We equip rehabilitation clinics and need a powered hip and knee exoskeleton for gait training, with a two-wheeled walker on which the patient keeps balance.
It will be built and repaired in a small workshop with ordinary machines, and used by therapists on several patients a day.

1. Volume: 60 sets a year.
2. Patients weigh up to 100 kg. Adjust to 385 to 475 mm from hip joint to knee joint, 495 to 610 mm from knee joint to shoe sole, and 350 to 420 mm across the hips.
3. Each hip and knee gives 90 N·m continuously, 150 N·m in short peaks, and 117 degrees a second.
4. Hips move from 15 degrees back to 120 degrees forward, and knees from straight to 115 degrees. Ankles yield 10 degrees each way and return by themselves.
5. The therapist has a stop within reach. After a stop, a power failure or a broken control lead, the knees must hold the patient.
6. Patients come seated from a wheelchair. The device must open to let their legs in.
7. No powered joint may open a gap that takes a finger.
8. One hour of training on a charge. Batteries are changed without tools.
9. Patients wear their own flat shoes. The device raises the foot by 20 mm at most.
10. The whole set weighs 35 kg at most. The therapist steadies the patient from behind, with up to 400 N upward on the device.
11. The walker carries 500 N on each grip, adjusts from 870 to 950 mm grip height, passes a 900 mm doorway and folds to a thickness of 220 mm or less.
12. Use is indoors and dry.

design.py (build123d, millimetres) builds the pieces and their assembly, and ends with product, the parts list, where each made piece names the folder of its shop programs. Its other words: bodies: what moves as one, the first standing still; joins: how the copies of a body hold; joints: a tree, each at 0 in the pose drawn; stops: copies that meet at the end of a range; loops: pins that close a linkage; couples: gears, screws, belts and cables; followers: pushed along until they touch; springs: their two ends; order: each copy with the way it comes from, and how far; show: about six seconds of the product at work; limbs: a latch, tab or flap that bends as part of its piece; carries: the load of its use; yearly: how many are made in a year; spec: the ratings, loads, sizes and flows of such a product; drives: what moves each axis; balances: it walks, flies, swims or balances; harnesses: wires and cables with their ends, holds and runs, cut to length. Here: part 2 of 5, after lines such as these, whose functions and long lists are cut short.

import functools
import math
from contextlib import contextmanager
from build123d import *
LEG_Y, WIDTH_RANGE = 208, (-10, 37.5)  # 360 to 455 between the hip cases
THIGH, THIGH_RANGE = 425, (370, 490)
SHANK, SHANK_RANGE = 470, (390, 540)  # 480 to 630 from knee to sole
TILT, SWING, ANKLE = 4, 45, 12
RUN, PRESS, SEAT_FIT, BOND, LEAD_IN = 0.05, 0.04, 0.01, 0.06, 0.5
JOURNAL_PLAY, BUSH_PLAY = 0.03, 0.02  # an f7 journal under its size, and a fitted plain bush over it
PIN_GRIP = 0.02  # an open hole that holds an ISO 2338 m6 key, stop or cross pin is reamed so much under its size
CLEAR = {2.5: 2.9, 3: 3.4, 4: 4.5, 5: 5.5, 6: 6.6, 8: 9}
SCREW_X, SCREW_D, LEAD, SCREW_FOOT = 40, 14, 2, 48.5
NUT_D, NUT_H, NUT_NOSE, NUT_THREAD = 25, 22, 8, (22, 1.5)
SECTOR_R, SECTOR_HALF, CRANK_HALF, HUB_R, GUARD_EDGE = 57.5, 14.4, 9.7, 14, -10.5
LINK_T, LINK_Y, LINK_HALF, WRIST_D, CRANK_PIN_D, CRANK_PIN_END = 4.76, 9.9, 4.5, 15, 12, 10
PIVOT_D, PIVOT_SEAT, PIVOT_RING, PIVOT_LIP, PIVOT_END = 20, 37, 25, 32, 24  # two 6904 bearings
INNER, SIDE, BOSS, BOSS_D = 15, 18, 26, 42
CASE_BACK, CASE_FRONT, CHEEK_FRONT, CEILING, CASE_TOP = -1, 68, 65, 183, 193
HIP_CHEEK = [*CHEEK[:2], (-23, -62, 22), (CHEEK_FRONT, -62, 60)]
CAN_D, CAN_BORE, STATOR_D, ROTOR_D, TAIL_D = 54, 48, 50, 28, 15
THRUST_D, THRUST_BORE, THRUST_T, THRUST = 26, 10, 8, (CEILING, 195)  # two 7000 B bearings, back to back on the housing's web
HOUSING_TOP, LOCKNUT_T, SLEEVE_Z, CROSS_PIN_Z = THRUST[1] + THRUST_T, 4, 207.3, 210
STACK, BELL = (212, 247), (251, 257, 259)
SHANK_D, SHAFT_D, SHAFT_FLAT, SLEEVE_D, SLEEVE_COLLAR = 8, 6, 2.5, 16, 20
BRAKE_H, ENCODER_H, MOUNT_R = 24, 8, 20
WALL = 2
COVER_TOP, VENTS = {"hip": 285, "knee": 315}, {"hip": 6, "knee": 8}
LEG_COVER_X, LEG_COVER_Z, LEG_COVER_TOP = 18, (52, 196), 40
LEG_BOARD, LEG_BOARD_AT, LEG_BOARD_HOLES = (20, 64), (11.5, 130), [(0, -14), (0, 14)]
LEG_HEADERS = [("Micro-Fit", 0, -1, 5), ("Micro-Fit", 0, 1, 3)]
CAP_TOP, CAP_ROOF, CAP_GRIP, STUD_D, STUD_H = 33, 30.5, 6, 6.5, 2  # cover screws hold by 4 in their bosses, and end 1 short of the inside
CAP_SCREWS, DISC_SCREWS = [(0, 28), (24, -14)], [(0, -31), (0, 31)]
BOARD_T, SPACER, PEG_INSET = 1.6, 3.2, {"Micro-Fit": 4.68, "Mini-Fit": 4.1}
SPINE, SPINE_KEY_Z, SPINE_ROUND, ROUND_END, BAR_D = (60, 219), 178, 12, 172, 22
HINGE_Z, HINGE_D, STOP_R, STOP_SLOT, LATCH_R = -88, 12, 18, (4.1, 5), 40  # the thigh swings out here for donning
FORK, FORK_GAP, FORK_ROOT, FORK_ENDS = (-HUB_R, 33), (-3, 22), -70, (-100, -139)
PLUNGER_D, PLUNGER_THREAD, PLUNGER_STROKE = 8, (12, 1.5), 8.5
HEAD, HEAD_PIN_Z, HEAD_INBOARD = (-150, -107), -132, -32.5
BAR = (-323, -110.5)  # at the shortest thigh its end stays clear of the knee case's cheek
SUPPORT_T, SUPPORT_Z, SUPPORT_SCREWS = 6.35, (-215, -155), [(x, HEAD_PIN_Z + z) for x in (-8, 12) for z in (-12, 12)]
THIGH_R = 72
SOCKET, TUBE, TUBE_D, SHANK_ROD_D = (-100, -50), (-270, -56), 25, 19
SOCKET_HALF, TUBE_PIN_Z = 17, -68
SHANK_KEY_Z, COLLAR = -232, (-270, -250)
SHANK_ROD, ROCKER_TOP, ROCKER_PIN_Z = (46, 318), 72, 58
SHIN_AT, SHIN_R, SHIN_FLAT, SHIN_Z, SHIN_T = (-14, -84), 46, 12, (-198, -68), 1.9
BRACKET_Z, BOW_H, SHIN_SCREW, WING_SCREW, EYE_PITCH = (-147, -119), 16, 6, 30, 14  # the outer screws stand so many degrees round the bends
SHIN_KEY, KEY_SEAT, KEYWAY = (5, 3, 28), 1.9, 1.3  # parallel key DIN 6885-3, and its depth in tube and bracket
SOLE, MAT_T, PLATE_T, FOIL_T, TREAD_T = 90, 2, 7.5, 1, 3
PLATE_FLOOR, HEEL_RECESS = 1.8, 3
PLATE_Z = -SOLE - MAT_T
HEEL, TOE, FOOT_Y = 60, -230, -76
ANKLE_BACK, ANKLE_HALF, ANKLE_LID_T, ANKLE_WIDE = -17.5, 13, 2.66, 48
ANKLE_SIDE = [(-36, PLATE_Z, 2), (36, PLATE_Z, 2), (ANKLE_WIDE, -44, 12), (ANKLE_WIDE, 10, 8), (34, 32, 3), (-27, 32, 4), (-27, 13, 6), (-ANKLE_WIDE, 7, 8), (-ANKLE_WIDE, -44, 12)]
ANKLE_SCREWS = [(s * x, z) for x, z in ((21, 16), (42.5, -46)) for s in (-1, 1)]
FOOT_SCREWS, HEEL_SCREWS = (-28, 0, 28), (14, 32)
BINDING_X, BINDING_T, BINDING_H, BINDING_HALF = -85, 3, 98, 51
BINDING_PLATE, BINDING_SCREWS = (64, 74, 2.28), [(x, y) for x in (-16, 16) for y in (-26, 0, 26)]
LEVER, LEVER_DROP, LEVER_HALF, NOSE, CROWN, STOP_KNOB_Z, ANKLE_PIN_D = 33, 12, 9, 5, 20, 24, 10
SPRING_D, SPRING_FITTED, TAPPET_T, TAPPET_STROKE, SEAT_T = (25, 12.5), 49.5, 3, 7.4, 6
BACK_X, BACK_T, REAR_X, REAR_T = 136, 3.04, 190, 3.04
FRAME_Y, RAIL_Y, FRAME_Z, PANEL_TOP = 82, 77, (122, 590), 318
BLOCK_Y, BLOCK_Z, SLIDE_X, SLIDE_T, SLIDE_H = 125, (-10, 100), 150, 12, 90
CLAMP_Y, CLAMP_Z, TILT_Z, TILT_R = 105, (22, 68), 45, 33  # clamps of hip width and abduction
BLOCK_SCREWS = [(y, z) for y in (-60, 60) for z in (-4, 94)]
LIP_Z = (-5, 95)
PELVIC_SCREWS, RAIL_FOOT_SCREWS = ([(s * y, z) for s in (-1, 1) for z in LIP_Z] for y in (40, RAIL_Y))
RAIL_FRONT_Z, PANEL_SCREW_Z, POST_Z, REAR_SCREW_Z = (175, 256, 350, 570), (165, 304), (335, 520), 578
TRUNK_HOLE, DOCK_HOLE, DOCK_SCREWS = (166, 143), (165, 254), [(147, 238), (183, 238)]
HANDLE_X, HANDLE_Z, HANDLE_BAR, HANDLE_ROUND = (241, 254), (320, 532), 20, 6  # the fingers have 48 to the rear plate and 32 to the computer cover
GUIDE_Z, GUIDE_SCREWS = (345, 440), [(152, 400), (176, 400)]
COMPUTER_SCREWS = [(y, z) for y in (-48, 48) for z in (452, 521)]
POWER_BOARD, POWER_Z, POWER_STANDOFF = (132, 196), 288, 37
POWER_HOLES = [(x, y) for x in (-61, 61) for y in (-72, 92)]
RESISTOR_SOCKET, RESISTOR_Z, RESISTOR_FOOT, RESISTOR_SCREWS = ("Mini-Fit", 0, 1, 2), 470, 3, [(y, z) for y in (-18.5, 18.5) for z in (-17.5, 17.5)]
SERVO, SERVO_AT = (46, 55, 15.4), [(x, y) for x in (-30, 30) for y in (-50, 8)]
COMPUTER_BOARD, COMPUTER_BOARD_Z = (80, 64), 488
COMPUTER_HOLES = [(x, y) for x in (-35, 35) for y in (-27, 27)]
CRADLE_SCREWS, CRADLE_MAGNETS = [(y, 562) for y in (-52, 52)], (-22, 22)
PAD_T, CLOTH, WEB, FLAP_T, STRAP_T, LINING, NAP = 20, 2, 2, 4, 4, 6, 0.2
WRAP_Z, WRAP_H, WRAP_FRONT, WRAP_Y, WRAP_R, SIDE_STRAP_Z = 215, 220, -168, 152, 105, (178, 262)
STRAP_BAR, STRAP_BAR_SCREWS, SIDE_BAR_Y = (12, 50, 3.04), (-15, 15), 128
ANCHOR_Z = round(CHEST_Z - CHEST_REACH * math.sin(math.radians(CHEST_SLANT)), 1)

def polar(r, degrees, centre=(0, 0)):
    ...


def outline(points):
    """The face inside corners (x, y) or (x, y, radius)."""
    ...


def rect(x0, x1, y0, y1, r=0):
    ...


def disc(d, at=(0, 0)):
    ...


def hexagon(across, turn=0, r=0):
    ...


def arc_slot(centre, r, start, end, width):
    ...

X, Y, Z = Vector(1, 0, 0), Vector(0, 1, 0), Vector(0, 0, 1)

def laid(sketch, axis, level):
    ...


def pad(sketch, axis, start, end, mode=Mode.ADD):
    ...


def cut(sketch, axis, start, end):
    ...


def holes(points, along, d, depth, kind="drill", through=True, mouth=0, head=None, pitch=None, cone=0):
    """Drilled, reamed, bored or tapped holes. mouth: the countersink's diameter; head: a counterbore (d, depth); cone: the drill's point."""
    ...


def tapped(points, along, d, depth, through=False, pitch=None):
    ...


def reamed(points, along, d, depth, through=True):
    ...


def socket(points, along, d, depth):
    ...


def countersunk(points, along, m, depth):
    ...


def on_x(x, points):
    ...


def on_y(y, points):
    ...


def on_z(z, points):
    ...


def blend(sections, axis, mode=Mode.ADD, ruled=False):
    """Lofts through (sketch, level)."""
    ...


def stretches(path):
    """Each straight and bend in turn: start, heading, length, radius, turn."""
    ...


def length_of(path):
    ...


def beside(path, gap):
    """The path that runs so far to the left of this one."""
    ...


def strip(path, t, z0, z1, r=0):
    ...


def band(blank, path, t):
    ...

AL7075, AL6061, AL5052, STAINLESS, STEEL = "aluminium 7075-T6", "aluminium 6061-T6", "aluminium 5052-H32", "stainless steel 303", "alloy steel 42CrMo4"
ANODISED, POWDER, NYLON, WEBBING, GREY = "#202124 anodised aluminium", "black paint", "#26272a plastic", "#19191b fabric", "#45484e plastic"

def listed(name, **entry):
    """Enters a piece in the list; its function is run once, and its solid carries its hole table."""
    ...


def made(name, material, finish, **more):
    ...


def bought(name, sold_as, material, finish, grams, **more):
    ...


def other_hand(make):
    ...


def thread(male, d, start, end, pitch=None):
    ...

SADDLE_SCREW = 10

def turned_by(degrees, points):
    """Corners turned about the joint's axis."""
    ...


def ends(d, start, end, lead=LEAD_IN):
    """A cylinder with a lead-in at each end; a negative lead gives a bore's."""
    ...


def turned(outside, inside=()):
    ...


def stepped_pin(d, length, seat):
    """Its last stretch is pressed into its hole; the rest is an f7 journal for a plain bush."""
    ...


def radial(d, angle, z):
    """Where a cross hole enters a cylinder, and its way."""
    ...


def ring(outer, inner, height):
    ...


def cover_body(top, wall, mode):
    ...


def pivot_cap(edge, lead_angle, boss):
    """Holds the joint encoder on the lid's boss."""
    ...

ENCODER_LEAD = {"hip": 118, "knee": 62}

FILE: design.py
@made("Hip cap right", "PA12", GREY)
def make_hip_cap_right():
    with BuildPart() as part:
        pivot_cap([(-4, 48, 8), (-24, 30, 16), (-24, *HIP_CHEEK[2][1:]), HIP_CHEEK[3], (CHEEK_FRONT, 48, 8)], ENCODER_LEAD["hip"], disc(40, (34, 14)))
    return part.part


@made("Hip cap left", "PA12", GREY)
def make_hip_cap_left():
    return other_hand(make_hip_cap_right)


@made("Hip disc", "PA12", NYLON)
def make_hip_disc():
    """The round guard between the hip joint and the wearer."""
    with BuildPart() as part:
        turned([(84, 0), (84, 6), (80, 9), (72, 10)])
        pad(disc(72) - disc(68), "z", 10, 10.6)
        cut(disc(78) - [disc(12, at) for at in DISC_SCREWS], "z", 0, BOSS - SIDE + 0.3)
        holes(on_z(10, DISC_SCREWS), -Z, CLEAR[3], 10, head=(6.4, 10 - CAP_GRIP))
        holes(on_z(0, DISC_SCREWS), Z, STUD_D + 0.6, STUD_H, through=False)
    return part.part


@made("Knee cap left", "PA12", NYLON)
def make_knee_cap_left():
    with BuildPart() as part:
        pivot_cap([(-8, 34, 6), (-24, 16, 20), (-24, -25, 22), (32, -25, 12), (28, 9, 20), (5, 36, 6)], ENCODER_LEAD["knee"], disc(24) - disc(9))
    return part.part


@made("Knee cap right", "PA12", NYLON)
def make_knee_cap_right():
    return other_hand(make_knee_cap_left)


LEG_EARS, MOUTH_Z = [(LEG_COVER_X + 15.8, z) for z in (76, 136)], 59


@made("Leg cover left", "PA12", NYLON)
def make_leg_cover_left():
    def section(wall, top=LEG_COVER_TOP, half=20):
        return outline([(LEG_COVER_X - half + wall, SIDE - wall), (LEG_COVER_X + half - wall, SIDE - wall), (LEG_COVER_X + half - wall, top - wall, 15 - wall), (LEG_COVER_X - half + wall, top - wall, 12 - wall)])

    low, high = LEG_COVER_Z
    with BuildPart() as hollow:
        blend([(section(WALL, 38, 16), low), (section(WALL), low + 14), (section(WALL), high - 9), (section(WALL, 34), high - WALL)], "z", ruled=True)
        for x, z in LEG_EARS:
            cut(rect(x - 4.2, x + 10, z - 4.4, z + 4.4, 4.3), "y", 0, LEG_COVER_TOP)
    with BuildPart() as part:
        blend([(section(0, 38, 16), low), (section(0), low + 14), (section(0), high - 8), (section(0, 34), high)], "z", ruled=True)
        add(hollow.part, mode=Mode.SUBTRACT)
        cover_body(COVER_TOP["knee"], -0.5, Mode.SUBTRACT)
        for x, z in LEG_EARS:
            cut(rect(x - 3.1, x + 10, z - 3.2, z + 3.2, 3.1), "y", SIDE + CAP_GRIP, LEG_COVER_TOP)
            cut(rect(x - 5, x + 10, z - 4.4, z + 4.4), "y", SIDE, SIDE + STUD_H)
        holes(on_y(SIDE, LEG_EARS), Y, CLEAR[3], CAP_GRIP)
    return part.part


@made("Leg cover right", "PA12", NYLON)
def make_leg_cover_right():
    return other_hand(make_leg_cover_left)


SADDLE_H = {"Tie saddle": 7, "Tie post": 19, "Small tie saddle": 6}
SADDLE_FEET = {"Tie saddle": (3, 4, 10), "Tie post": (11.6, 4, 16), "Small tie saddle": (3.5, 3, 6)}  # thickness, and the screw's size and length


def tie_saddle(name):
    """A bridge for a cable tie, with the cable along x."""
    height, (foot, m, _) = SADDLE_H[name], SADDLE_FEET[name]
    with BuildPart() as part:
        pad(rect(-5, SADDLE_SCREW + 5, -5, 5, 2), "z", 0, foot)
        pad(rect(-5, 5, -5, 5, 2), "z", 0, height)
        cut(rect(-2.8, 2.8, height - 3.6, height - 1.6), "y", -6, 6)
        holes([(SADDLE_SCREW, 0, 0)], Z, CLEAR[m], foot)
    return part.part


@made("Tie saddle", "PA12", NYLON)
def make_tie_saddle():
    return tie_saddle("Tie saddle")


@made("Tie post", "PA12", NYLON)
def make_tie_post():
    return tie_saddle("Tie post")


@made("Small tie saddle", "PA12", NYLON)
def make_small_tie_saddle():
    return tie_saddle("Small tie saddle")


def bare_board(size, mounting, headers=()):
    """headers: family, x, edge and pins in a row of each Micro-Fit 43045 or Mini-Fit 5569 header, for its pegs."""
    with BuildPart() as part:
        pad(rect(-size[0] / 2, size[0] / 2, -size[1] / 2, size[1] / 2), "z", 0, BOARD_T)
        holes(on_z(0, mounting), Z, 3.2, BOARD_T)
        for family, x, edge, row in headers:
            peg = 1.5 * row - 3.65 if family == "Micro-Fit" else 2.1 * (row - 1)
            holes([(x + s * peg, edge * (size[1] / 2 - PEG_INSET[family]), 0) for s in ((-1, 1) if row > 3 else (0,))], Z, 3, BOARD_T)
    return part.part


@made("Leg board", "FR4", "green plastic")
def make_leg_board():
    return bare_board(LEG_BOARD, LEG_BOARD_HOLES, LEG_HEADERS)


# Bought parts of the drives
def ball_screw(end):
    shank = SHANK_D - 2 * SEAT_FIT
    with BuildPart() as part:
        turned([*ends(SCREW_D, SCREW_FOOT, 0)[:2], (SCREW_D, THRUST[0]), (THRUST_BORE, THRUST[0]), (THRUST_BORE, SLEEVE_Z), (shank, SLEEVE_Z), (shank, BELL[0]), (SHAFT_D, BELL[0]), *ends(SHAFT_D, 0, end)[2:]])
        holes(*radial(SHANK_D, 0, CROSS_PIN_Z), 3, SHANK_D)
        cut(rect(SHAFT_FLAT, SHAFT_D, -SHAFT_D, SHAFT_D), "z", BELL[2], end)  # for the hubs
    return part.part


def make_ball_nut():
    with BuildPart() as part:
        pad(disc(NUT_THREAD[0]), "z", -NUT_NOSE, 0)
        pad(disc(NUT_D) & rect(-11.5, 11.5, -NUT_D, NUT_D), "z", 0, NUT_H)
        cut(disc(SCREW_D + 0.1), "z", -NUT_NOSE, NUT_H)
    return part.part


ENCODER_Z = {"hip": BELL[2], "knee": BELL[2] + BRAKE_H}
for kind, base in ENCODER_Z.items():
    end = base + ENCODER_H - 1.5
    unit = f"ball screw 14 x 2 with wipers, 4.5 kN dynamic and 10 kN static, nut 25 x 30 with M22x1.5, machined end, {end - SCREW_FOOT:g} long"
    bought(f"{kind.title()} ball screw", unit, "steel", "steel", 180, threads=[thread(True, THRUST_BORE, (0, 0, HOUSING_TOP - 1.5), (0, 0, SLEEVE_Z), 0.75)])(functools.partial(ball_screw, end))
    bought(f"{kind.title()} ball nut", unit, "steel", "steel", 62, threads=[thread(True, NUT_THREAD[0], (0, 0, 0), (0, 0, -NUT_NOSE), NUT_THREAD[1])])(make_ball_nut)

MOTOR = "frameless brushless motor 50 x 45, 48 V, 1.3 N m at 8 A rms, 3 N m peak, up to 3000 rpm"
THRUST_BEARING = "sealed 40 degree angular-contact ball bearing 7000 B, 10 x 26 x 8"
BRAKE = "spring-applied holding brake 48 x 24 with D-bore hub, 1.5 N m, 48 V 7 W"
MOTOR_ENCODER = "absolute kit encoder 30 x 8, 14 bit, RS-485, 5 V"
PIVOT_BEARING = "sealed full-complement ball bearing 6904 MAX, 20 x 37 x 9"


@bought("Stator", MOTOR, "steel", "copper", 315)
def make_stator():
    low, high = STACK
    with BuildPart() as part:
        turned([(46, low - 6), (46, low), (STATOR_D - 0.04, low), (STATOR_D - 0.04, high), (46, high), (46, high + 3.5)], [(31, low - 6), (ROTOR_D + 1, low), (ROTOR_D + 1, high), (31, high + 3.5)])
    return part.part


@bought("Rotor", MOTOR, "steel", "steel", 106)
def make_rotor():
    return ring(ROTOR_D, SLEEVE_D, STACK[1] - STACK[0])


def outer_ring(outer, inner, width):
    """A bearing's outer ring with its seals, which stand back from the faces."""
    land = (outer + inner) / 2 + 0.5
    with BuildPart() as part:
        turned([(outer, 0), (outer, width)], [(land, 0), (land, 0.3), (inner + 0.1, 0.3), (inner + 0.1, width - 0.3), (land, width - 0.3), (land, width)])
    return part.part


bought("Thrust bearing inner", THRUST_BEARING, "steel", "steel", 6)(functools.partial(ring, 15, THRUST_BORE, THRUST_T))
bought("Thrust bearing outer", THRUST_BEARING, "steel", "steel", 13)(functools.partial(outer_ring, THRUST_D, 15, THRUST_T))
bought("Pivot bearing inner", PIVOT_BEARING, "steel", "steel", 13)(functools.partial(ring, PIVOT_RING, PIVOT_D, PIVOT_END - INNER))
bought("Pivot bearing outer", PIVOT_BEARING, "steel", "steel", 26)(functools.partial(outer_ring, PIVOT_SEAT, PIVOT_RING, PIVOT_END - INNER))
listed("Tail bearing inner", bought="BEARING 696")(functools.partial(ring, 8.9, SHAFT_D, 5))
listed("Tail bearing outer", bought="BEARING 696")(functools.partial(outer_ring, TAIL_D, 8.9, 5))
bought("Crank bush", "PTFE-lined plain bush 12 x 14 x 15", "bronze", "bronze", 4.5)(functools.partial(ring, CRANK_PIN_D + 2, CRANK_PIN_D + BUSH_PLAY, 15))
bought("Wrist bush", "polymer plain bush 15 x 17 x 4, for 80 MPa", "PA6-GF30", "dark grey plastic", 0.3)(functools.partial(ring, WRIST_D + 2, WRIST_D + 2 * BUSH_PLAY, 4))
bought("Rotor pin", "slotted spring pin ISO 8752 3 x 20", "spring steel", "blackened steel", 0.7)(functools.partial(ring, 3, 1.8, SLEEVE_COLLAR))
bought("Encoder hub", MOTOR_ENCODER, "aluminium", "aluminium", 2)(functools.partial(ring, 10, SHAFT_D + BOND / 2, 6))


@bought("Locknut", "bearing locknut KM 0, M10x0.75", "steel", "steel", 5, threads=[thread(False, THRUST_BORE, (0, 0, 0), (0, 0, LOCKNUT_T), 0.75)])
def make_locknut():
    with BuildPart() as part:
        turned([(13.5, 0), (18, 1.3), (18, LOCKNUT_T)], [(THRUST_BORE, 0), (THRUST_BORE, LOCKNUT_T)])
        for k in range(4):
            cut(Rot(0, 0, 90 * k) * rect(7, 10, -1.5, 1.5), "z", 0, LOCKNUT_T)
    return part.part


@bought("Brake hub", BRAKE, "steel", "steel", 11)
def make_brake_hub():
    with BuildPart() as part:
        pad(disc(14), "z", 0, 12)
        cut(disc(SHAFT_D + BOND / 2) & rect(-SHAFT_D, SHAFT_FLAT + BOND / 2, -SHAFT_D, SHAFT_D), "z", 0, 12)
    return part.part


BRAKE_SCREWS, ENCODER_SCREWS = [polar(MOUNT_R, a) for a in (135, 315)], [polar(MOUNT_R, a) for a in (45, 225)]


@bought("Brake", BRAKE, "steel", "blackened steel", 190, threads=[thread(False, 3, (*p, BRAKE_H), (*p, BRAKE_H - 7)) for p in ENCODER_SCREWS])
def make_brake():
    with BuildPart() as part:
        turned([(48, 0), (48, 3), (45, 3), (45, 6), (48, 6), (48, BRAKE_H)], [(14.4, 0), (14.4, BRAKE_H)])
        holes(on_z(BRAKE_H, BRAKE_SCREWS), -Z, CLEAR[3], BRAKE_H, head=(6, 4))
        tapped(on_z(BRAKE_H, ENCODER_SCREWS), -Z, 3, 7)
    return part.part


@bought("Motor encoder", MOTOR_ENCODER, "plastic", "black plastic", 10)
def make_motor_encoder():
    with BuildPart() as part:
        pad(disc(30), "z", 0, ENCODER_H)
        pad(Rot(0, 0, 45) * rect(-24, 24, -4, 4, 3), "z", 0, 3)
        cut(disc(10.6), "z", 0, ENCODER_H - 1)
        holes(on_z(0, ENCODER_SCREWS), Z, CLEAR[3], 3)
    return part.part


@bought("Joint encoder", "absolute magnetic on-axis encoder 36 x 5.5, 14 bit, PWM output, 5 V", "plastic", "black plastic", 9)
def make_joint_encoder():
    with BuildPart() as part:
        turned([(PIVOT_LIP - 0.1, -1), (PIVOT_LIP - 0.1, 0), (36, 0), (36, CAP_ROOF - BOSS)])
    return part.part


# Thigh
HEAD_TIE, TONGUE = (14, -145), (FORK_GAP[0] + RUN, FORK_GAP[1] - RUN)
HINGE_PIN = stepped_pin(HINGE_D, FORK[1] - FORK[0], FORK[1] - FORK_GAP[1])


@made("Hinge pin", STEEL, "blackened steel")
def make_hinge_pin():
    with BuildPart() as part:
        turned(*HINGE_PIN)
    return part.part


@made("Thigh head right", AL7075, ANODISED)
def make_thigh_head_right():
    """The thigh bar enters it at its full diameter, and is pinned across its neutral axis."""
    (near, far), (bottom, top), half = TONGUE, HEAD, SECTOR_HALF
    lug = 2 * HEAD_PIN_Z - bottom
    with BuildPart() as part:
        pad(rect(-half, half, top, HINGE_Z) + disc(2 * half, (0, HINGE_Z)), "x", near, far)
        pad(outline([(HEAD_INBOARD, bottom, 1), (half, bottom, 1), (half, top), (-half, top), (-half, lug, 3.5), (HEAD_INBOARD, lug, 1)]), "x", FORK[0], far)
        cut(rect(HEAD_INBOARD + 2.5, -half - 0.5, HEAD_PIN_Z - 7, HEAD_PIN_Z + 7, 3.5), "x", FORK[0], far)
        cut(arc_slot((0, HINGE_Z), STOP_R, -90 - SWING / 2, SWING / 2 - 90, STOP_SLOT[0]), "x", far - STOP_SLOT[1], far)
        reamed([(far, 0, HINGE_Z)], -X, HINGE_D + 2, far - near)
        reamed([(far, 0, HINGE_Z - LATCH_R)], -X, PLUNGER_D, PLUNGER_STROKE + 0.5, through=False)
        reamed([(0, 0, bottom)], Z, BAR_D, BAR[1] - bottom + 0.5, through=False)
        reamed([(0, half, HEAD_PIN_Z)], -Y, 5 - PIN_GRIP, 2 * half + 0.5)
        tapped(on_y(HEAD_INBOARD, SUPPORT_SCREWS), Y, 5, 11)
        tapped([(HEAD_TIE[0], half, HEAD_TIE[1] + SADDLE_SCREW)], -Y, 4, 6)
    return part.part


@made("Thigh head left", AL7075, ANODISED)
def make_thigh_head_left():
    return other_hand(make_thigh_head_right)


TICK_BALL, TICK_DEPTH, TICK_FADE, TICK_SWEEP, KEY_SLOT = 3.175, 0.12, 0.7, 40, 5.1
THIGH_TICKS = [SPINE[1] - length for length in range(THIGH_RANGE[0] + 10, THIGH_RANGE[1] + 1, 10)]
SHANK_TICKS = [length + TUBE[0] for length in range(SHANK_RANGE[0], SHANK_RANGE[1] + 1, 10)]
THIGH_BAR = ends(BAR_D - RUN, *BAR, 1), []
SHANK_BAR = ends(SHANK_ROD_D - RUN, *SHANK_ROD, 1), []
SHANK_TUBE = ends(TUBE_D - RUN, *TUBE), [(SHANK_ROD_D, TUBE[0]), (SHANK_ROD_D, TUBE[1] - 38), (SHANK_ROD_D + 0.5, TUBE[1] - 38), (SHANK_ROD_D + 0.5, TUBE[1])]


def tick_radius(d):
    """The engraving ball's middle swings on this arc, about a point TICK_FADE beyond the bar's axis."""
    return (d - RUN + TICK_BALL) / 2 - TICK_DEPTH + TICK_FADE


def length_scale(d, ticks, slot):
    """Shallow, round-bottomed ticks every 10 mm, and the slot for the pin that keys the slide and ends its travel.
    Both lie on the neutral axis: front and back stay smooth."""
    ball = Rot(0, 0, 90 - TICK_SWEEP) * laid(disc(TICK_BALL, (tick_radius(d), 0)), "y", 0)
    tick = Pos(0, -TICK_FADE) * Solid.revolve(ball, 2 * TICK_SWEEP, Axis.Z)
    add([Pos(0, 0, z) * Rot(0, 0, turn) * tick for z in ticks for turn in (0, 180)], mode=Mode.SUBTRACT)
    half = KEY_SLOT / 2
    cut(rect(-half, half, min(slot) - half, max(slot) + half, half), "y", -d, d)


THIGH_SLOT = [SPINE_KEY_Z - length for length in THIGH_RANGE]
SHANK_SLOT = [SHANK_KEY_Z + length for length in SHANK_RANGE]


@made("Thigh bar", AL7075, "#3a3b3e anodised aluminium")
def make_thigh_bar():
    with BuildPart() as part:
        turned(*THIGH_BAR)
        length_scale(BAR_D, THIGH_TICKS, THIGH_SLOT)
        holes(*radial(BAR_D, 90, HEAD_PIN_Z), 5, BAR_D, "ream", mouth=5.01)
    return part.part


THIGH_OUT = HEAD_INBOARD - SUPPORT_T / 2
THIGH_IN = THIGH_OUT - 2 * THIGH_R - 13
SUPPORT_BACK, THIGH_FRONT = 30, -THIGH_R - 26
SUPPORT_RELIEF = SUPPORT_BACK - FORK_GAP[1] + 1  # the neck is cut back so far, to pass the fork's rear cheek as the thigh swings out
SUPPORT_PATH = [(SUPPORT_BACK, THIGH_OUT), (THIGH_FRONT, THIGH_OUT, THIGH_R), (THIGH_FRONT, THIGH_OUT - THIGH_R - 12)]


def support_blank(path):
    end, (low, high) = length_of(path), SUPPORT_Z
    relief = [(SUPPORT_RELIEF, -75, 19), (SUPPORT_RELIEF, FORK_ENDS[1], 7.5), (0, HEAD[0], 7.5)]
    return outline([(0, low, 10), (end, low, 12), (end, high, 12), (48, high, 7.5), (48, -75, 19), *relief])


def support_holes(d):
    return [disc(d, (SUPPORT_BACK - x, z)) for x, z in SUPPORT_SCREWS]


def lap(path, degrees):
    """The last two corners of a path that turns a right angle, ended so far round that bend."""
    start, heading, _, radius, turn = stretches(path)[1]
    reach = radius * math.tan(math.radians(degrees / 2))
    middle = start + heading * reach
    end = middle + heading.rotate(Axis.Z, math.copysign(degrees, turn)) * (reach + 3)
    return [(middle.X, middle.Y, radius), (end.X, end.Y)]


THIGH_SUPPORT = support_blank(SUPPORT_PATH) - support_holes(CLEAR[5]), SUPPORT_PATH, SUPPORT_T
THIGH_PAD_PATH = beside(SUPPORT_PATH, (SUPPORT_T + LINING) / 2)
THIGH_PAD = support_blank(THIGH_PAD_PATH) - support_holes(12), THIGH_PAD_PATH, LINING
# Thigh and shin straps are hook-and-loop webbing. Each goes right round limb and shell, and closes on itself over 100 mm.
THIGH_FIRST = beside([*SUPPORT_PATH[:0:-1], (92, THIGH_OUT, 60), (92, THIGH_IN, THIGH_R), (0, THIGH_IN)], (SUPPORT_T + WEB) / 2)
THIGH_SECOND = lap(beside(THIGH_FIRST[:3], WEB + NAP), 65)
THIGH_STRAP = strip([*THIGH_FIRST[:-1], (THIGH_SECOND[0][0], THIGH_FIRST[-1][1], THIGH_R), *THIGH_SECOND], WEB, SUPPORT_Z[0] + 4, SUPPORT_Z[1] - 4)


@made("Thigh support right", AL6061, POWDER)
def make_thigh_support_right():
    with BuildPart() as part:
        band(*THIGH_SUPPORT)
    return part.part


@made("Thigh support left", AL6061, POWDER)
def make_thigh_support_left():
    return other_hand(make_thigh_support_right)


@made("Thigh pad right", "fabric", WEBBING)
def make_thigh_pad_right():
    with BuildPart() as part:
        band(*THIGH_PAD)
    return part.part


@made("Thigh pad left", "fabric", WEBBING)
def make_thigh_pad_left():
    return other_hand(make_thigh_pad_right)


@made("Thigh strap", "fabric", WEBBING)
def make_thigh_strap():
    with BuildPart() as part:
        band(*THIGH_STRAP)
    return part.part


PLUNGER, REAR_CHEEK = "spring index plunger M12x1.5 with hardened 8 mm pin", FORK[1] - FORK_GAP[1]


@bought("Plunger body", PLUNGER, "steel", "stainless steel", 21, threads=[thread(True, PLUNGER_THREAD[0], (0, 0, 0), (0, 0, 0.5 - REAR_CHEEK), PLUNGER_THREAD[1])])
def make_plunger_body():
    with BuildPart() as part:
        pad(disc(PLUNGER_THREAD[0]), "z", 0.5 - REAR_CHEEK, 0)
        pad(hexagon(14), "z", 0, 16)
        cut(disc(PLUNGER_D), "z", -REAR_CHEEK, 16)
    return part.part


@bought("Plunger pin", PLUNGER, "steel", "stainless steel", 21)
def make_plunger_pin():
    with BuildPart() as part:
        turned([*ends(PLUNGER_D - RUN, 0.5 - REAR_CHEEK - PLUNGER_STROKE, 0)[:2], (PLUNGER_D - RUN, 16), (13, 16), (13, 21), (21, 25), (21, 28), (15, 30)])
    return part.part


bought("Hinge bush", "PTFE-lined plain bush 12 x 14 x 12", "bronze", "bronze", 3.6)(functools.partial(ring, HINGE_D + 2, HINGE_D + BUSH_PLAY, 12))


# Shank
TUBE_SLIT, SHIN_MID, KEY_FLOOR = 30, sum(BRACKET_Z) / 2, TUBE_D / 2 - KEY_SEAT
KEY_SIDE = rect(-SHIN_KEY[0] / 2, SHIN_KEY[0] / 2, SHIN_MID - SHIN_KEY[2] / 2, SHIN_MID + SHIN_KEY[2] / 2, SHIN_KEY[0] / 2)


@made("Shank tube", AL7075, ANODISED)
def make_shank_tube():
    with BuildPart() as part:
        turned(*SHANK_TUBE)
        cut(rect(-1.7, 1.7, TUBE[0] - 5, TUBE[0] + TUBE_SLIT, 1.7), "x", 0, TUBE_D)
        cut(KEY_SIDE, "x", -TUBE_D, -KEY_FLOOR)
        holes(*radial(TUBE_D, 90, SHANK_KEY_Z), 5 - PIN_GRIP, TUBE_D, "ream", mouth=5.01)
        holes(*radial(TUBE_D, 0, TUBE_PIN_Z), 6, TUBE_D, "ream", mouth=6.01)
    return part.part


@bought("Shin key", "parallel key DIN 6885-3 A 5 x 3 x 28", "steel", "steel", 3)
def make_shin_key():
    with BuildPart() as part:
        pad(KEY_SIDE, "x", -KEY_FLOOR - SHIN_KEY[1], -KEY_FLOOR)
    return part.part


def clamp_eye(z0, z1, m, screws):
    """Bore, slit and cross screws of a clamp on the shank tube."""
    holes([(0, 0, z1)], -Z, TUBE_D, z1 - z0, "bore")
    cut(rect(0, 30, -EYE_SLIT / 2, EYE_SLIT / 2), "z", z0, z1)
    holes([(EYE_SCREW, EYE_HALF, z) for z in screws], -Y, CLEAR[m], EYE_HALF - EYE_SLIT / 2)
    tapped([(EYE_SCREW, -EYE_HALF, z) for z in screws], Y, m, EYE_HALF - EYE_SLIT / 2, through=True)


EYE_SCREW, EYE_HALF, EYE_SLIT, BRACKET_SCREWS = 21, 11, 5.8, [SHIN_MID + s * EYE_PITCH / 2 for s in (-1, 1)]
EYE = [(8, -16.5, 12), (14, -EYE_HALF, 4), (27, -EYE_HALF, 1), (27, EYE_HALF, 1), (14, EYE_HALF, 4), (8, 16.5, 12), (-16.5, 16.5, 16), (-16.5, -16.5, 16)]


@made("Shank collar", AL6061, ANODISED)
def make_shank_collar():
    """Draws the tube's slit end onto the rod, as a seat clamp does: 5 kN in its screw hold about 3 kN along the shank."""
    with BuildPart() as part:
        pad(outline(EYE), "z", *COLLAR)
        clamp_eye(*COLLAR, 5, [sum(COLLAR) / 2])
    return part.part


SHIN_FRONT, SHIN_OUT, SHIN_IN = SHIN_AT[0] - SHIN_R, SHIN_AT[1] + SHIN_R + SHIN_FLAT, SHIN_AT[1] - SHIN_R - SHIN_FLAT
SHIN_PATH = [(6, SHIN_OUT), (SHIN_FRONT, SHIN_OUT, SHIN_R), (SHIN_FRONT, SHIN_IN, SHIN_R), (6, SHIN_IN)]


def shin_blank(path, openings):
    """openings: what is cut out about the middle, given how far the outer screws lie from it."""
    wing = SHIN_FLAT + path[1][2] * math.radians(WING_SCREW)
    return rect(0, length_of(path), *SHIN_Z, 16) - [Pos(length_of(path) / 2, SHIN_MID) * opening for opening in openings(wing)]


def wing_screws(r):
    """Where each of the shell's outer screws crosses this radius, and its way outward."""
    return [(on_z(SHIN_MID, [polar(r, 180 - s * WING_SCREW, (SHIN_AT[0], SHIN_AT[1] + s * SHIN_FLAT))]), Vector(*polar(1, 180 - s * WING_SCREW))) for s in (-1, 1)]


SHIN_SHELL = shin_blank(SHIN_PATH, lambda wing: [disc(CLEAR[4], (y, 0)) for y in (-wing, -SHIN_SCREW, SHIN_SCREW, wing)]), SHIN_PATH, SHIN_T
SHIN_PAD_PATH, PAD_SLOT = beside(SHIN_PATH, (SHIN_T + LINING) / 2), 4  # half the width of the slots that clear the screws' heads
SHIN_PAD = shin_blank(SHIN_PAD_PATH, lambda wing: [rect(s * (SHIN_SCREW - PAD_SLOT), s * (wing + PAD_SLOT), -PAD_SLOT, PAD_SLOT, PAD_SLOT - 0.1) for s in (-1, 1)]), SHIN_PAD_PATH, LINING
SHIN_FIRST = beside([*SHIN_PATH[:0:-1], (66, SHIN_OUT, 54), (66, SHIN_IN)], (SHIN_T + 3) / 2)
SHIN_SECOND = lap(beside(SHIN_FIRST[:3], 3 + NAP), 90)
SHIN_STRAP = strip([*SHIN_FIRST[:-1], (SHIN_FIRST[-1][0], SHIN_SECOND[0][1], 54), *SHIN_SECOND], 3, -22, 22)


@made("Shin bracket", AL6061, ANODISED)
def make_shin_bracket():
    """Its bow cradles the shell round both bends, so that the shell keeps its curve under the knee's 1130 N."""
    face, y, half = SHIN_FRONT - SHIN_T / 2, SHIN_AT[1], SHIN_T / 2
    tip = [polar(SHIN_R + out, 225, (SHIN_AT[0], y - SHIN_FLAT)) for out in (6, 0)]
    bow = [(face - 16, -21, 56), (face - 11, y - 31, 50), (*tip[0], 2), tip[1], (-42, -35), (-13.4, -16.5, 6), (0, -16.5)]
    seat = rect(face, 60, SHIN_IN - half, SHIN_OUT + half, SHIN_R + half)
    with BuildPart() as part:
        pad(outline([(0, 0), (0, 16.5), (-9, 16.5, 16), *bow]) - seat, "z", SHIN_MID - BOW_H / 2, SHIN_MID + BOW_H / 2)
        pad(outline(EYE), "z", *BRACKET_Z)
        clamp_eye(*BRACKET_Z, 6, BRACKET_SCREWS)
        cut(rect(-TUBE_D / 2 - KEYWAY, 0, -SHIN_KEY[0] / 2 - SEAT_FIT, SHIN_KEY[0] / 2 + SEAT_FIT), "z", *BRACKET_Z)
        tapped([(face, y + k, SHIN_MID) for k in (-SHIN_SCREW, SHIN_SCREW)], -X, 4, 8)
        for spot, through in zip(wing_screws(SHIN_R + half - 0.1), (True, False)):
            tapped(*spot, 4, 8, through)
    return part.part


@made("Shin shell", AL5052, POWDER)
def make_shin_shell():
    with BuildPart() as part:
        band(*SHIN_SHELL)
        for spot in wing_screws(SHIN_R - SHIN_T):
            holes(*spot, CLEAR[4], 2 * SHIN_T)
    return part.part


@made("Shin pad", "fabric", WEBBING)
def make_shin_pad():
    with BuildPart() as part:
        band(*SHIN_PAD)
        for spot in wing_screws(SHIN_R - 2 * LINING):
            holes(*spot, 2 * PAD_SLOT, 2 * LINING)
        for s in (-1, 1):
            centre = SHIN_AT[0], SHIN_AT[1] + s * SHIN_FLAT
            cut(outline([centre, *(polar(2 * SHIN_R, 180 - s * turn, centre) for turn in (0, WING_SCREW))]), "z", SHIN_MID - PAD_SLOT, SHIN_MID + PAD_SLOT)
    return part.part


@made("Shin strap", "fabric", "#2b2b2e fabric")
def make_shin_strap():
    with BuildPart() as part:
        band(*SHIN_STRAP)
    return part.part


@made("Shank rod", AL7075, "#3a3b3e anodised aluminium")
def make_shank_rod():
    with BuildPart() as part:
        turned(*SHANK_BAR)
        length_scale(SHANK_ROD_D, SHANK_TICKS, SHANK_SLOT)
        holes(*radial(SHANK_ROD_D, 90, ROCKER_PIN_Z), 5, SHANK_ROD_D, "ream", mouth=5.01)
    return part.part


# Ankle
STEM, ROCKER_HALF, FOOT_TIE = 10, ANKLE_HALF - 0.1, Vector(-4, ANKLE_HALF + ANKLE_LID_T, -56)

SPRING_SEAT = NOSE + TAPPET_T + SPRING_FITTED


def on_lever(points, s=1):
    """Corners (along the rocker's rear or front arm, down its spring) as (x, z)."""
    return [(s * x, *rest) for x, *rest in turned_by(-LEVER_DROP, [(along, -down, *r) for along, down, *r in points])]


def on_spring(s, down):
    return Vector(*on_y(0, on_lever([(LEVER, down)], s)))


def with_mirror(flank):
    return outline([*flank, *((-x, *rest) for x, *rest in flank[::-1])])


def stop_face(z):
    """Where the rocker's stem lies at the end of its travel."""
    return STEM / math.cos(math.radians(ANKLE)) + z * math.tan(math.radians(ANKLE))


@made("Ankle rocker", AL7075, ANODISED)
def make_ankle_rocker():
    slope = math.radians(ANKLE + 2)
    peak = NOSE + CROWN / math.cos(slope) - CROWN
    skirt = peak - 7 * math.tan(slope)
    arm = on_lever([(6, 10, 10), (LEVER - 9, peak - 9 * math.tan(slope), 6), (LEVER, peak, CROWN), (LEVER + 7, skirt, 2), (LEVER + 7, -4, 3)])
    with BuildPart() as part:
        pad(with_mirror([(STEM, -STEM, STEM), (STEM, 35, 6), (14, 43, 6), (14, ROCKER_TOP, 3)]), "y", -ROCKER_HALF, ROCKER_HALF)
        pad(with_mirror([*arm, (STEM, 7.5, 6), (STEM, 14)]), "y", -LEVER_HALF, LEVER_HALF)
        for s in (-1, 1):
            cut(rect(-4.5, 4.5, 12, 34, 4.4), "y", s * 3, s * ROCKER_HALF)
        reamed([(0, ROCKER_HALF, 0)], -Y, ANKLE_PIN_D + 2, 2 * ROCKER_HALF)
        reamed([(0, ROCKER_HALF, ROCKER_PIN_Z)], -Y, 5 - PIN_GRIP, 2 * ROCKER_HALF)
        socket([(0, 0, ROCKER_TOP)], -Z, SHANK_ROD_D, ROCKER_TOP - SHANK_ROD[0])
    return part.part


@made("Ankle housing right", AL6061, ANODISED)
def make_ankle_housing_right():
    """The two springs stand in a narrow V under the rocker's arms."""
    near, far, end = LEVER - ANKLE_HALF, LEVER + ANKLE_HALF, SPRING_SEAT
    with BuildPart() as part:
        pad(outline(ANKLE_SIDE), "y", ANKLE_BACK, ANKLE_HALF)
        cut(with_mirror([(13, -13, 12), (13, 4, 4), (stop_face(12), 12, 2), (stop_face(40), 40)]), "y", -ANKLE_HALF, ANKLE_HALF)
        cut(with_mirror([(42.5, -15), (42.5, 5, 3.3), (10, 12.5)]), "y", -LEVER_HALF - 0.5, ANKLE_HALF)
        cut(with_mirror(on_lever([(near - 3, 14.5, 3.3), (near - 3, end - 10, 3.3)])), "y", ANKLE_BACK + 2, ANKLE_HALF)
        cut(with_mirror([(25, -77.5, 3.3), *on_lever([(LEVER + 8, end + SEAT_T, 3.3), (near - 3, end + SEAT_T, 6)])]), "y", ANKLE_BACK + 4, ANKLE_HALF)
        for s in (-1, 1):
            cut(outline(on_lever([(near, 0, 3.3), (far, 0, 3.3), (far, end), (near, end)], s)), "y", -ANKLE_HALF, ANKLE_HALF)
            relief = [(near - 3.3, end - 7), (far + 3.3, end - 7), (far + 3.3, end), (near - 3.3, end)]  # leaves the spring a flat seat
            cut(outline(on_lever([(*p, 3.3) for p in relief], s)), "y", -ANKLE_HALF, ANKLE_HALF)
            up = on_spring(s, 0) - on_spring(s, 1)
            holes([on_spring(s, end + 31)], up, 10, 19)
            holes([on_spring(s, end + SEAT_T)], up, 5.2, SEAT_T)
        reamed([(0, -ANKLE_HALF, 0)], -Y, ANKLE_PIN_D, -ANKLE_HALF - ANKLE_BACK)
        tapped(on_y(ANKLE_HALF, ANKLE_SCREWS), -Y, 4, 10)
        tapped([(x, -2, PLATE_Z) for x in FOOT_SCREWS], Z, 6, 11)
        cut(outline([(28, 11, 3.3), (45, 8, 3.3), (28, 34, 3.3)]), "y", ANKLE_BACK + 2, ANKLE_HALF)
        holes([(29, y, 32) for y in (-10, 6)], -Z, 2.5, 3, through=False)
        tapped([(-27, 0, STOP_KNOB_Z)], X, 6, 13.5, through=True)
    return part.part


@made("Ankle housing left", AL6061, ANODISED)
def make_ankle_housing_left():
    return other_hand(make_ankle_housing_right)


@made("Ankle lid", AL7075, ANODISED)
def make_ankle_lid():
    with BuildPart() as part:
        pad(outline(ANKLE_SIDE), "y", -ANKLE_LID_T / 2, ANKLE_LID_T / 2)
        holes(on_y(ANKLE_LID_T / 2, ANKLE_SCREWS), -Y, CLEAR[4], ANKLE_LID_T)
        holes([(0, ANKLE_LID_T / 2, 0)], -Y, ANKLE_PIN_D, ANKLE_LID_T, "ream", mouth=ANKLE_PIN_D + 0.01)
        tapped([(FOOT_TIE.X, ANKLE_LID_T / 2, FOOT_TIE.Z + SADDLE_SCREW)], -Y, 3, ANKLE_LID_T, through=True)
    return part.part


ANKLE_PIN_LENGTH = 34
ANKLE_PIN = stepped_pin(ANKLE_PIN_D, ANKLE_PIN_LENGTH, 1 - ANKLE_HALF - ANKLE_BACK)  # passes right through the lid, which holds it square
TAPPET_END = TAPPET_T + SPRING_FITTED - TAPPET_STROKE
TAPPET = [*ends(2 * ANKLE_HALF - 0.2, 0, TAPPET_T, 0.3), (SPRING_D[1] - 0.5, TAPPET_T), (SPRING_D[1] - 0.5, 7), (8, 9), *ends(8, 0, TAPPET_END)[2:]], []
DIE_SPRING = "die spring ISO 10243 extra heavy 25 x 51, 207 N/mm"


@made("Ankle pin", STEEL, "blackened steel")
def make_ankle_pin():
    with BuildPart() as part:
        turned(*ANKLE_PIN)
    return part.part


@made("Ankle tappet", STEEL, "blackened steel")
def make_ankle_tappet():
    """One for each way. Its screw keeps the spring preloaded while the lever is away, and is set so that the ankle has no play."""
    with BuildPart() as part:
        turned(*TAPPET)
        tapped([(0, 0, TAPPET_END)], -Z, 5, 10)
    return part.part


def thumb_screw(m, length, d):
    with BuildPart() as part:
        turned([*ends(m, -length, 0)[:2], (m, 0), (2 * m, 0), (2 * m, m), *ends(d, m, 2.2 * m, 1)])
    return part.part


bought("Ankle bush", "PTFE-lined plain bush 10 x 12 x 20", "bronze", "bronze", 5)(functools.partial(ring, ANKLE_PIN_D + 2, ANKLE_PIN_D + BUSH_PLAY, 20))
bought("Stop knob", "knurled thumb screw DIN 464 M6x16 with nylon patch", "steel", "stainless steel", 28, threads=[thread(True, 6, (0, 0, 0), (0, 0, -16))])(functools.partial(thumb_screw, 6, 16, 24))


# Foot
def sole():
    y = FOOT_Y
    return outline([(HEEL, y - 40, 36), (HEEL, y + 38, 20), (40, y + 56, 10), (40, 15, 8), (-42, 15, 8), (-76, y + 52, 60), (-165, y + 58, 120), (TOE, y + 36, 42), (TOE, y - 46, 42),
                    (-160, y - 56, 120), (-60, y - 42, 150)])


FOOT_HOLES, HEEL_HOLES = [(x, -2) for x in FOOT_SCREWS], [(x, FOOT_Y) for x in HEEL_SCREWS]
BINDING_HOLES = [(BINDING_X + x, FOOT_Y + y) for x, y in BINDING_SCREWS]


@made("Foot plate right", AL7075, ANODISED)
def make_foot_plate_right():
    """Solid from the ankle to the instep. Mat and binding cover its pockets."""
    top, y = PLATE_T / 2, FOOT_Y
    with BuildPart() as part:
        pad(sole(), "z", -top, top)
        for s in (-1, 1):
            for front, back, near, far in ((-221, -137, 1.5, 22), (-188, -137, 25, 44), (-124, -78, 3.5, 22.5)):
                cut(rect(front, back, y + s * near, y + s * far, 6), "z", PLATE_FLOOR - top, top)
        cut(outline([(80, y + 34), (-8, y + 34, 20), (-50, y - 60), (80, y - 60)]), "z", top - HEEL_RECESS, top)
        holes(on_z(top, FOOT_HOLES), -Z, CLEAR[6], PLATE_T)
        tapped(on_z(top - HEEL_RECESS, HEEL_HOLES), -Z, 4, PLATE_T - HEEL_RECESS, through=True)
        tapped(on_z(top, BINDING_HOLES), -Z, 3, PLATE_T, through=True)
    return part.part


@made("Foot plate left", AL7075, ANODISED)
def make_foot_plate_left():
    return other_hand(make_foot_plate_right)


def sole_layer(t, screws):
    with BuildPart() as part:
        pad(sole(), "z", -t / 2, t / 2)
        holes(on_z(t / 2, screws), -Z, 13, t)
    return part.part


@made("Tread", "rubber", "#a3242c rubber")
def make_tread():
    return sole_layer(TREAD_T, FOOT_HOLES)


bought("Sole sensor", "force-sensing resistor foil with toe and heel zones", "PET", "black plastic", 30)(functools.partial(sole_layer, FOIL_T, FOOT_HOLES + HEEL_HOLES + BINDING_HOLES))


@made("Foot mat", "rubber", "#2c2c2e rubber")
def make_foot_mat():
    y = FOOT_Y
    with BuildPart() as part:
        pad(outline([(-132, y + 51, 4), (-165, y + 54, 116), (TOE + 4, y + 33, 39), (TOE + 4, y - 43, 39), (-160, y - 52, 116), (-132, y - 48, 4)]), "z", -MAT_T / 2, MAT_T / 2)
    return part.part


HEEL_T = 3.04
HEEL_PATH = [(0, HEEL_T / 2), (HEEL - 3, HEEL_T / 2, 11), (HEEL - 3, 52)]
HEEL_RUN = length_of(HEEL_PATH)
HEEL_EDGE = [(0, 28, 8), (30, 28, 10), (42, 20, 6), (HEEL_RUN - 20, 20, 3), (HEEL_RUN - 20, 30, 6), (HEEL_RUN, 30, 6)]
HEEL_CUTS = [rect(HEEL_RUN - 27, HEEL_RUN - 9, -10, 10, 4), *(disc(CLEAR[4], (x, 0)) for x in HEEL_SCREWS)]
HEEL_STOP = outline([*((x, -y, r) for x, y, r in HEEL_EDGE), *HEEL_EDGE[::-1]]) - HEEL_CUTS, HEEL_PATH, HEEL_T
# The binding's two wings open at the top. One carries the ratchet, and the other the ladder strap that it draws tight.
BINDING_WING = [(6, BINDING_H), (BINDING_HALF, BINDING_H, 38), (BINDING_HALF, BINDING_T / 2, 13)]
BINDING_PATH = [*BINDING_WING, *((-y, *rest) for y, *rest in BINDING_WING[::-1])]
BINDING_RUN = length_of(BINDING_PATH)
FOOT_BINDING = rect(0, BINDING_RUN, -42, 42, 6) - [disc(CLEAR[3], (BINDING_RUN / 2 + y, x)) for x, y in BINDING_SCREWS], BINDING_PATH, BINDING_T
FOOT_STRAP = strip(beside([(BINDING_HALF, 25), BINDING_WING[1], (-4, BINDING_H)], -(BINDING_T + WEB) / 2), WEB, -12.5, 12.5, 6)
RATCHET_Z, RATCHET_FLOOR, LADDER_Y = BINDING_H + BINDING_T / 2 + WEB, 1.5, -BINDING_HALF - (BINDING_T + WEB) / 2
LADDER_Z = RATCHET_Z + RATCHET_FLOOR + WEB / 2
LADDER_STRAP = strip([(LADDER_Y, 25), (LADDER_Y, LADDER_Z, 33), *lap([(0, LADDER_Z), (60, LADDER_Z, 40), (60, 0)], 55)], WEB, -10, 10)


@made("Heel stop", AL5052, POWDER)
def make_heel_stop():
    with BuildPart() as part:
        band(*HEEL_STOP)
    return part.part


@made("Foot binding", "fabric", WEBBING)
def make_foot_binding():
    with BuildPart() as part:
        band(*FOOT_BINDING)
    return part.part


@made("Foot strap", "fabric", "#2b2b2e fabric")
def make_foot_strap():
    with BuildPart() as part:
        band(*FOOT_STRAP)
    return part.part


@made("Binding plate", AL6061, ANODISED)
def make_binding_plate():
    long, wide, t = BINDING_PLATE
    with BuildPart() as part:
        pad(rect(-long / 2, long / 2, -wide / 2, wide / 2, 6), "z", 0, t)
        countersunk(on_z(t, BINDING_SCREWS), -Z, 3, t)
    return part.part


@bought("Ladder strap", "toothed ladder strap 20 x 180 for a ratchet buckle", "TPU", "black plastic", 8)
def make_ladder_strap():
    with BuildPart() as part:
        band(*LADDER_STRAP)
    return part.part


@bought("Ratchet buckle", "sew-on ratchet buckle with alloy lever, for a 20 mm ladder strap", "PA6-GF30", "aluminium", 18)
def make_ratchet_buckle():
    with BuildPart() as part:
        pad(outline([(-19, 0), (19, 0), (19, 7, 2), (8, 13, 4), (-10, 13, 4), (-19, 6, 2)]), "y", -14, 14)
        pad(outline([(0, 10), (24, 12, 1), (24, 15, 1), (0, 13)]), "y", -10, 10)
        cut(rect(-10.2, 10.2, RATCHET_FLOOR, RATCHET_FLOOR + WEB), "x", -19, 19)
        cut(rect(-13, -4, -10, 10, 2), "z", 7, 13)
    return part.part


# Torso frame
def both(points):
    return [(s * y, z) for y, z in points for s in (-1, 1)]


RAIL_FRONT = both((RAIL_Y, z) for z in RAIL_FRONT_Z)
PANEL_SCREWS, POSTS = both((RAIL_Y, z) for z in PANEL_SCREW_Z), both((RAIL_Y, z) for z in POST_Z)
POWER_POSTS = [(y, POWER_Z + z) for y, z in POWER_HOLES]
RESISTOR_POSTS = [(y, RESISTOR_Z + z) for y, z in RESISTOR_SCREWS]
COMPUTER_POSTS = [(y, COMPUTER_BOARD_Z + z) for y, z in COMPUTER_HOLES]
LIP_X, OUTSIDE_X = SLIDE_X + SLIDE_T, REAR_X + REAR_T
LEAD_TIES, CORD_TIE_Y, CORD_Z = [(45, 305), (45, 388)], -77, COMPUTER_BOARD_Z
CORD_SCREW = (CORD_TIE_Y + SADDLE_SCREW, CORD_Z)


@made("Pelvic block", AL6061, ANODISED)
def make_pelvic_block():
    with BuildPart() as part:
        pad(rect(-BLOCK_Y, BLOCK_Y, *BLOCK_Z, 4), "x", BACK_X, LIP_X)
        cut(rect(-BLOCK_Y - 1, BLOCK_Y + 1, 0, SLIDE_H), "x", SLIDE_X, LIP_X)
        for y, floor in ((-90, 3), (-28, 0), (34, 3)):
            cut(rect(y, y + 56, 8, SLIDE_H - 8, 8), "x", BACK_X + floor, SLIDE_X)
        for s in (-1, 1):
            cut(rect(s * 94, s * 120, TILT_Z - 13, TILT_Z + 13, 6), "x", BACK_X + 3, SLIDE_X)
        tapped(on_x(SLIDE_X, both((CLAMP_Y, z) for z in CLAMP_Z)), -X, 8, SLIDE_X - BACK_X, through=True)
        tapped(on_x(BACK_X, BLOCK_SCREWS), X, 5, 11)
        tapped(on_x(LIP_X, PELVIC_SCREWS), -X, 4, 9)
        tapped(on_x(LIP_X, RAIL_FOOT_SCREWS), -X, 5, 14)
    return part.part


@made("Width slide", AL7075, ANODISED)
def make_width_slide():
    half = SLIDE_H / 2 - RUN
    with BuildPart() as part:
        pad(outline([(-190, -half, 3), (17, -half, 10), (17, half, 10), (-190, half, 3)]), "x", 0, SLIDE_T)
        for z in CLAMP_Z:
            y = CLAMP_Y - LEG_Y
            cut(rect(y - WIDTH_RANGE[1] - 4.1, y - WIDTH_RANGE[0] + 4.1, z - TILT_Z - 4.1, z - TILT_Z + 4.1, 4.1), "x", 0, SLIDE_T)
        for angle in (90, 270):
            cut(arc_slot((0, 0), TILT_R, angle - TILT, angle + TILT, 8.2), "x", 0, SLIDE_T)
        cut(rect(-78, -24, -28, 28, 10), "x", 0, SLIDE_T)
        cut(rect(-143, -92, -11, 11, 8), "x", 0, SLIDE_T)
        cut(rect(-182, -153, -33, 33, 8), "x", 0, SLIDE_T)
        reamed([(SLIDE_T, 0, 0)], -X, 10.03, SLIDE_T)
    return part.part


@made("Back plate", AL6061, ANODISED)
def make_back_plate():
    """Its wings carry the side straps, with 145 MPa at the hips' peak torque."""
    edge = [(FRAME_Y, BLOCK_Z[0], 5), (FRAME_Y, 130, 12), (135, 143, 12), (135, 400, 30), (FRAME_Y, 470, 40), (FRAME_Y, FRAME_Z[1], 2)]
    with BuildPart() as part:
        pad(outline([*edge, *((-y, z, r) for y, z, r in edge[::-1])]), "x", BACK_X - BACK_T, BACK_X)
        cut(rect(-55, 55, 8, 82, 12), "x", 0, BACK_X)
        cut(rect(-48, 48, 106, 148, 12), "x", 0, BACK_X)
        cut(rect(-34, 34, 285, 415, 12), "x", 0, BACK_X)
        for s in (-1, 1):
            cut(rect(s * 88, s * 120, 352, 400, 12), "x", 0, BACK_X)
            cut(rect(s * 26, s * 66, 430, 570, 12), "x", 0, BACK_X)
        tapped(on_x(BACK_X, both((SIDE_BAR_Y, z + k) for z in (*SIDE_STRAP_Z, ANCHOR_Z) for k in STRAP_BAR_SCREWS)), -X, 3, BACK_T, through=True)
        holes(on_x(BACK_X, BLOCK_SCREWS + RAIL_FRONT), -X, CLEAR[5], BACK_T)
        tapped(on_x(BACK_X, POWER_POSTS + RESISTOR_POSTS + both((y, z - SADDLE_SCREW) for y, z in LEAD_TIES)), -X, 3, BACK_T, through=True)
    return part.part


@made("Side rail right", AL7075, ANODISED)
def make_side_rail_right():
    """Its foot bridges the width slide, and takes the hips' torque from the pelvic block."""
    inside, (bottom, top), bridge = 2 * RAIL_Y - FRAME_Y, BLOCK_Z, LIP_X + 0.5
    foot = [(BACK_X, top + 4), (LIP_X, top + 4, 3.5), (LIP_X, SLIDE_H), (bridge, SLIDE_H - 3, 6), (bridge, 3, 6), (LIP_X, 0), (LIP_X, bottom), (REAR_X, bottom)]
    with BuildPart() as part:
        pad(outline([*foot, (REAR_X, FRAME_Z[1]), (BACK_X, FRAME_Z[1])]), "y", inside, FRAME_Y)
        cut(rect(bridge + 4, REAR_X - 4, 6, SLIDE_H - 12, 6), "y", inside, FRAME_Y - 2)
        for low, high in ((183, 230), (266, 297), (358, 393), (407, 512), (528, 562)):
            cut(rect(BACK_X + 3, REAR_X - 3, low, high, 6), "y", inside, FRAME_Y - 2)
        for front, back, low, high in ((7, 7, 109, 126), (17, 16, 160, 190), (17, 19, 290, 365), (3, 19, 285, 343), (3, 19, 500, 540)):  # between the screws' bosses
            cut(rect(BACK_X + front, REAR_X - back, low, high, 6), "y", inside, FRAME_Y - 2)
        holes(on_y(inside, [TRUNK_HOLE]), Y, 24, FRAME_Y - inside, mouth=25)
        holes(on_y(inside, [DOCK_HOLE]), Y, 14, FRAME_Y - inside, mouth=15)
        tapped(on_y(inside, DOCK_SCREWS + GUIDE_SCREWS), Y, 4, FRAME_Y - inside, through=True)
        tapped([(BACK_X, RAIL_Y, z) for z in RAIL_FRONT_Z], X, 5, 11)
        tapped([(REAR_X, RAIL_Y, z) for z in (*PANEL_SCREW_Z, REAR_SCREW_Z)], -X, 4, 10)
        tapped([(REAR_X, RAIL_Y, z) for z in POST_Z], -X, 5, 14)
        tapped([(TOP_SCREW_X, RAIL_Y, FRAME_Z[1])], -Z, 4, 9)
        holes([(REAR_X, RAIL_Y, z) for z in LIP_Z], -X, CLEAR[5], REAR_X - LIP_X)
    return part.part


TOP_SCREW_X, TOP_H, TOP_EAR, PANEL_T, RIB_H, SERVO_SCREW = 163, 22, 5, 2.2, 7, 17
SINK_SCREWS = [(y, POWER_Z + z + SERVO_SCREW) for y, z in SERVO_AT if z > 0]  # draw the hips' servo drives to the ribbed panel


@made("Side rail left", AL7075, ANODISED)
def make_side_rail_left():
    return other_hand(make_side_rail_right)


@made("Ribbed panel", AL6061, ANODISED)
def make_ribbed_panel():
    with BuildPart() as part:
        pad(rect(-FRAME_Y, FRAME_Y, FRAME_Z[0], PANEL_TOP, 2), "x", REAR_X, REAR_X + PANEL_T)
        for k in range(-6, 7):
            pad(rect(9 * k - 1, 9 * k + 1, FRAME_Z[0] + 12, PANEL_TOP - 10, 0.9), "x", REAR_X, REAR_X + PANEL_T + RIB_H)
        holes(on_x(REAR_X, PANEL_SCREWS), X, CLEAR[4], PANEL_T)
        holes(on_x(REAR_X, SINK_SCREWS), X, CLEAR[3], PANEL_T)
    return part.part


@made("Rear plate", AL5052, ANODISED)
def make_rear_plate():
    with BuildPart() as part:
        pad(rect(-FRAME_Y, FRAME_Y, PANEL_TOP + 0.5, FRAME_Z[1], 2), "x", REAR_X, OUTSIDE_X)
        cut(rect(-38, 38, 418, 452, 6), "x", REAR_X, OUTSIDE_X)
        cut(rect(-28, 28, 462, 526, 6), "x", REAR_X, OUTSIDE_X)
        holes(on_x(OUTSIDE_X, POSTS), -X, CLEAR[5], REAR_T)
        holes(on_x(OUTSIDE_X, both([(RAIL_Y, REAR_SCREW_Z)])), -X, CLEAR[4], REAR_T)
        tapped(on_x(OUTSIDE_X, COMPUTER_POSTS + COMPUTER_SCREWS + CRADLE_SCREWS + [CORD_SCREW]), -X, 3, REAR_T, through=True)
    return part.part


def handle_side():
    """A U, open under the hand controller."""
    (low, high), out, inner = HANDLE_Z, RAIL_Y + HANDLE_BAR / 2, RAIL_Y - HANDLE_BAR / 2
    arm = [(out + 4, low - 2, 20), (out - 4, 410, 120), (out + 1, high, 9), (inner + 1, high, 9), (inner - 4, 410, 140), (inner + 2, low + HANDLE_BAR, 22)]
    return outline([(0, low + 10, 120), *arm, (0, low + 10 + HANDLE_BAR, 140), *((-y, z, r) for y, z, r in arm[::-1])])


@made("Handle frame", AL6061, ANODISED)
def make_handle_frame():
    with BuildPart() as part:
        pad(handle_side(), "x", *HANDLE_X)
        fillet(part.faces().filter_by(Axis.X).edges(), HANDLE_ROUND)
        holes(on_x(HANDLE_X[1], POSTS), -X, CLEAR[5], HANDLE_X[1] - HANDLE_X[0], head=(9.5, 6))
    return part.part


HANDLE_POST = ends(12, 0, HANDLE_X[0] - OUTSIDE_X), [(CLEAR[5], 0), (CLEAR[5], HANDLE_X[0] - OUTSIDE_X)]


@made("Handle post", AL6061, ANODISED)
def make_handle_post():
    with BuildPart() as part:
        turned(*HANDLE_POST)
    return part.part


# Torso covers
@made("Pelvic cover", "PA12", NYLON)
def make_pelvic_cover():
    rows = [(BACK_X, 131, -42, 121, 16), (175, 131, -42, 121, 18), (196, 127, -36, 119, 24), (208, 118, -22, 108, 28), (214, 102, 0, 92, 28)]  # x, half width, bottom, top, corner
    with BuildPart() as part:
        for wall, mode in ((0, Mode.ADD), (1.6, Mode.SUBTRACT)):
            sections = [(rect(wall - half, half - wall, low + wall, high - wall, r - wall), x - wall * max(0, k - 1) / 3) for k, (x, half, low, high, r) in enumerate(rows)]
            blend(sections[:2], "x", mode)
            blend(sections[1:], "x", mode)
        for at in PELVIC_SCREWS:
            pad(disc(13, at), "x", LIP_X, 212.5)
        holes(on_x(215, PELVIC_SCREWS), -X, CLEAR[4], 215 - LIP_X, head=(8.6, 215 - LIP_X - 3))
        holes(on_x(215, both((CLAMP_Y, z) for z in CLAMP_Z)), -X, 15, 20)
        for s in (-1, 1):
            cut(rect(s * 120, s * 140, -1, SLIDE_H + 1), "x", BACK_X, LIP_X + 1)
            cut(rect(s * (RAIL_Y - 5.4), s * (RAIL_Y + 5.4), BLOCK_Z[1], FRAME_Z[0] + 5), "x", BACK_X, REAR_X + 0.4)
    return part.part
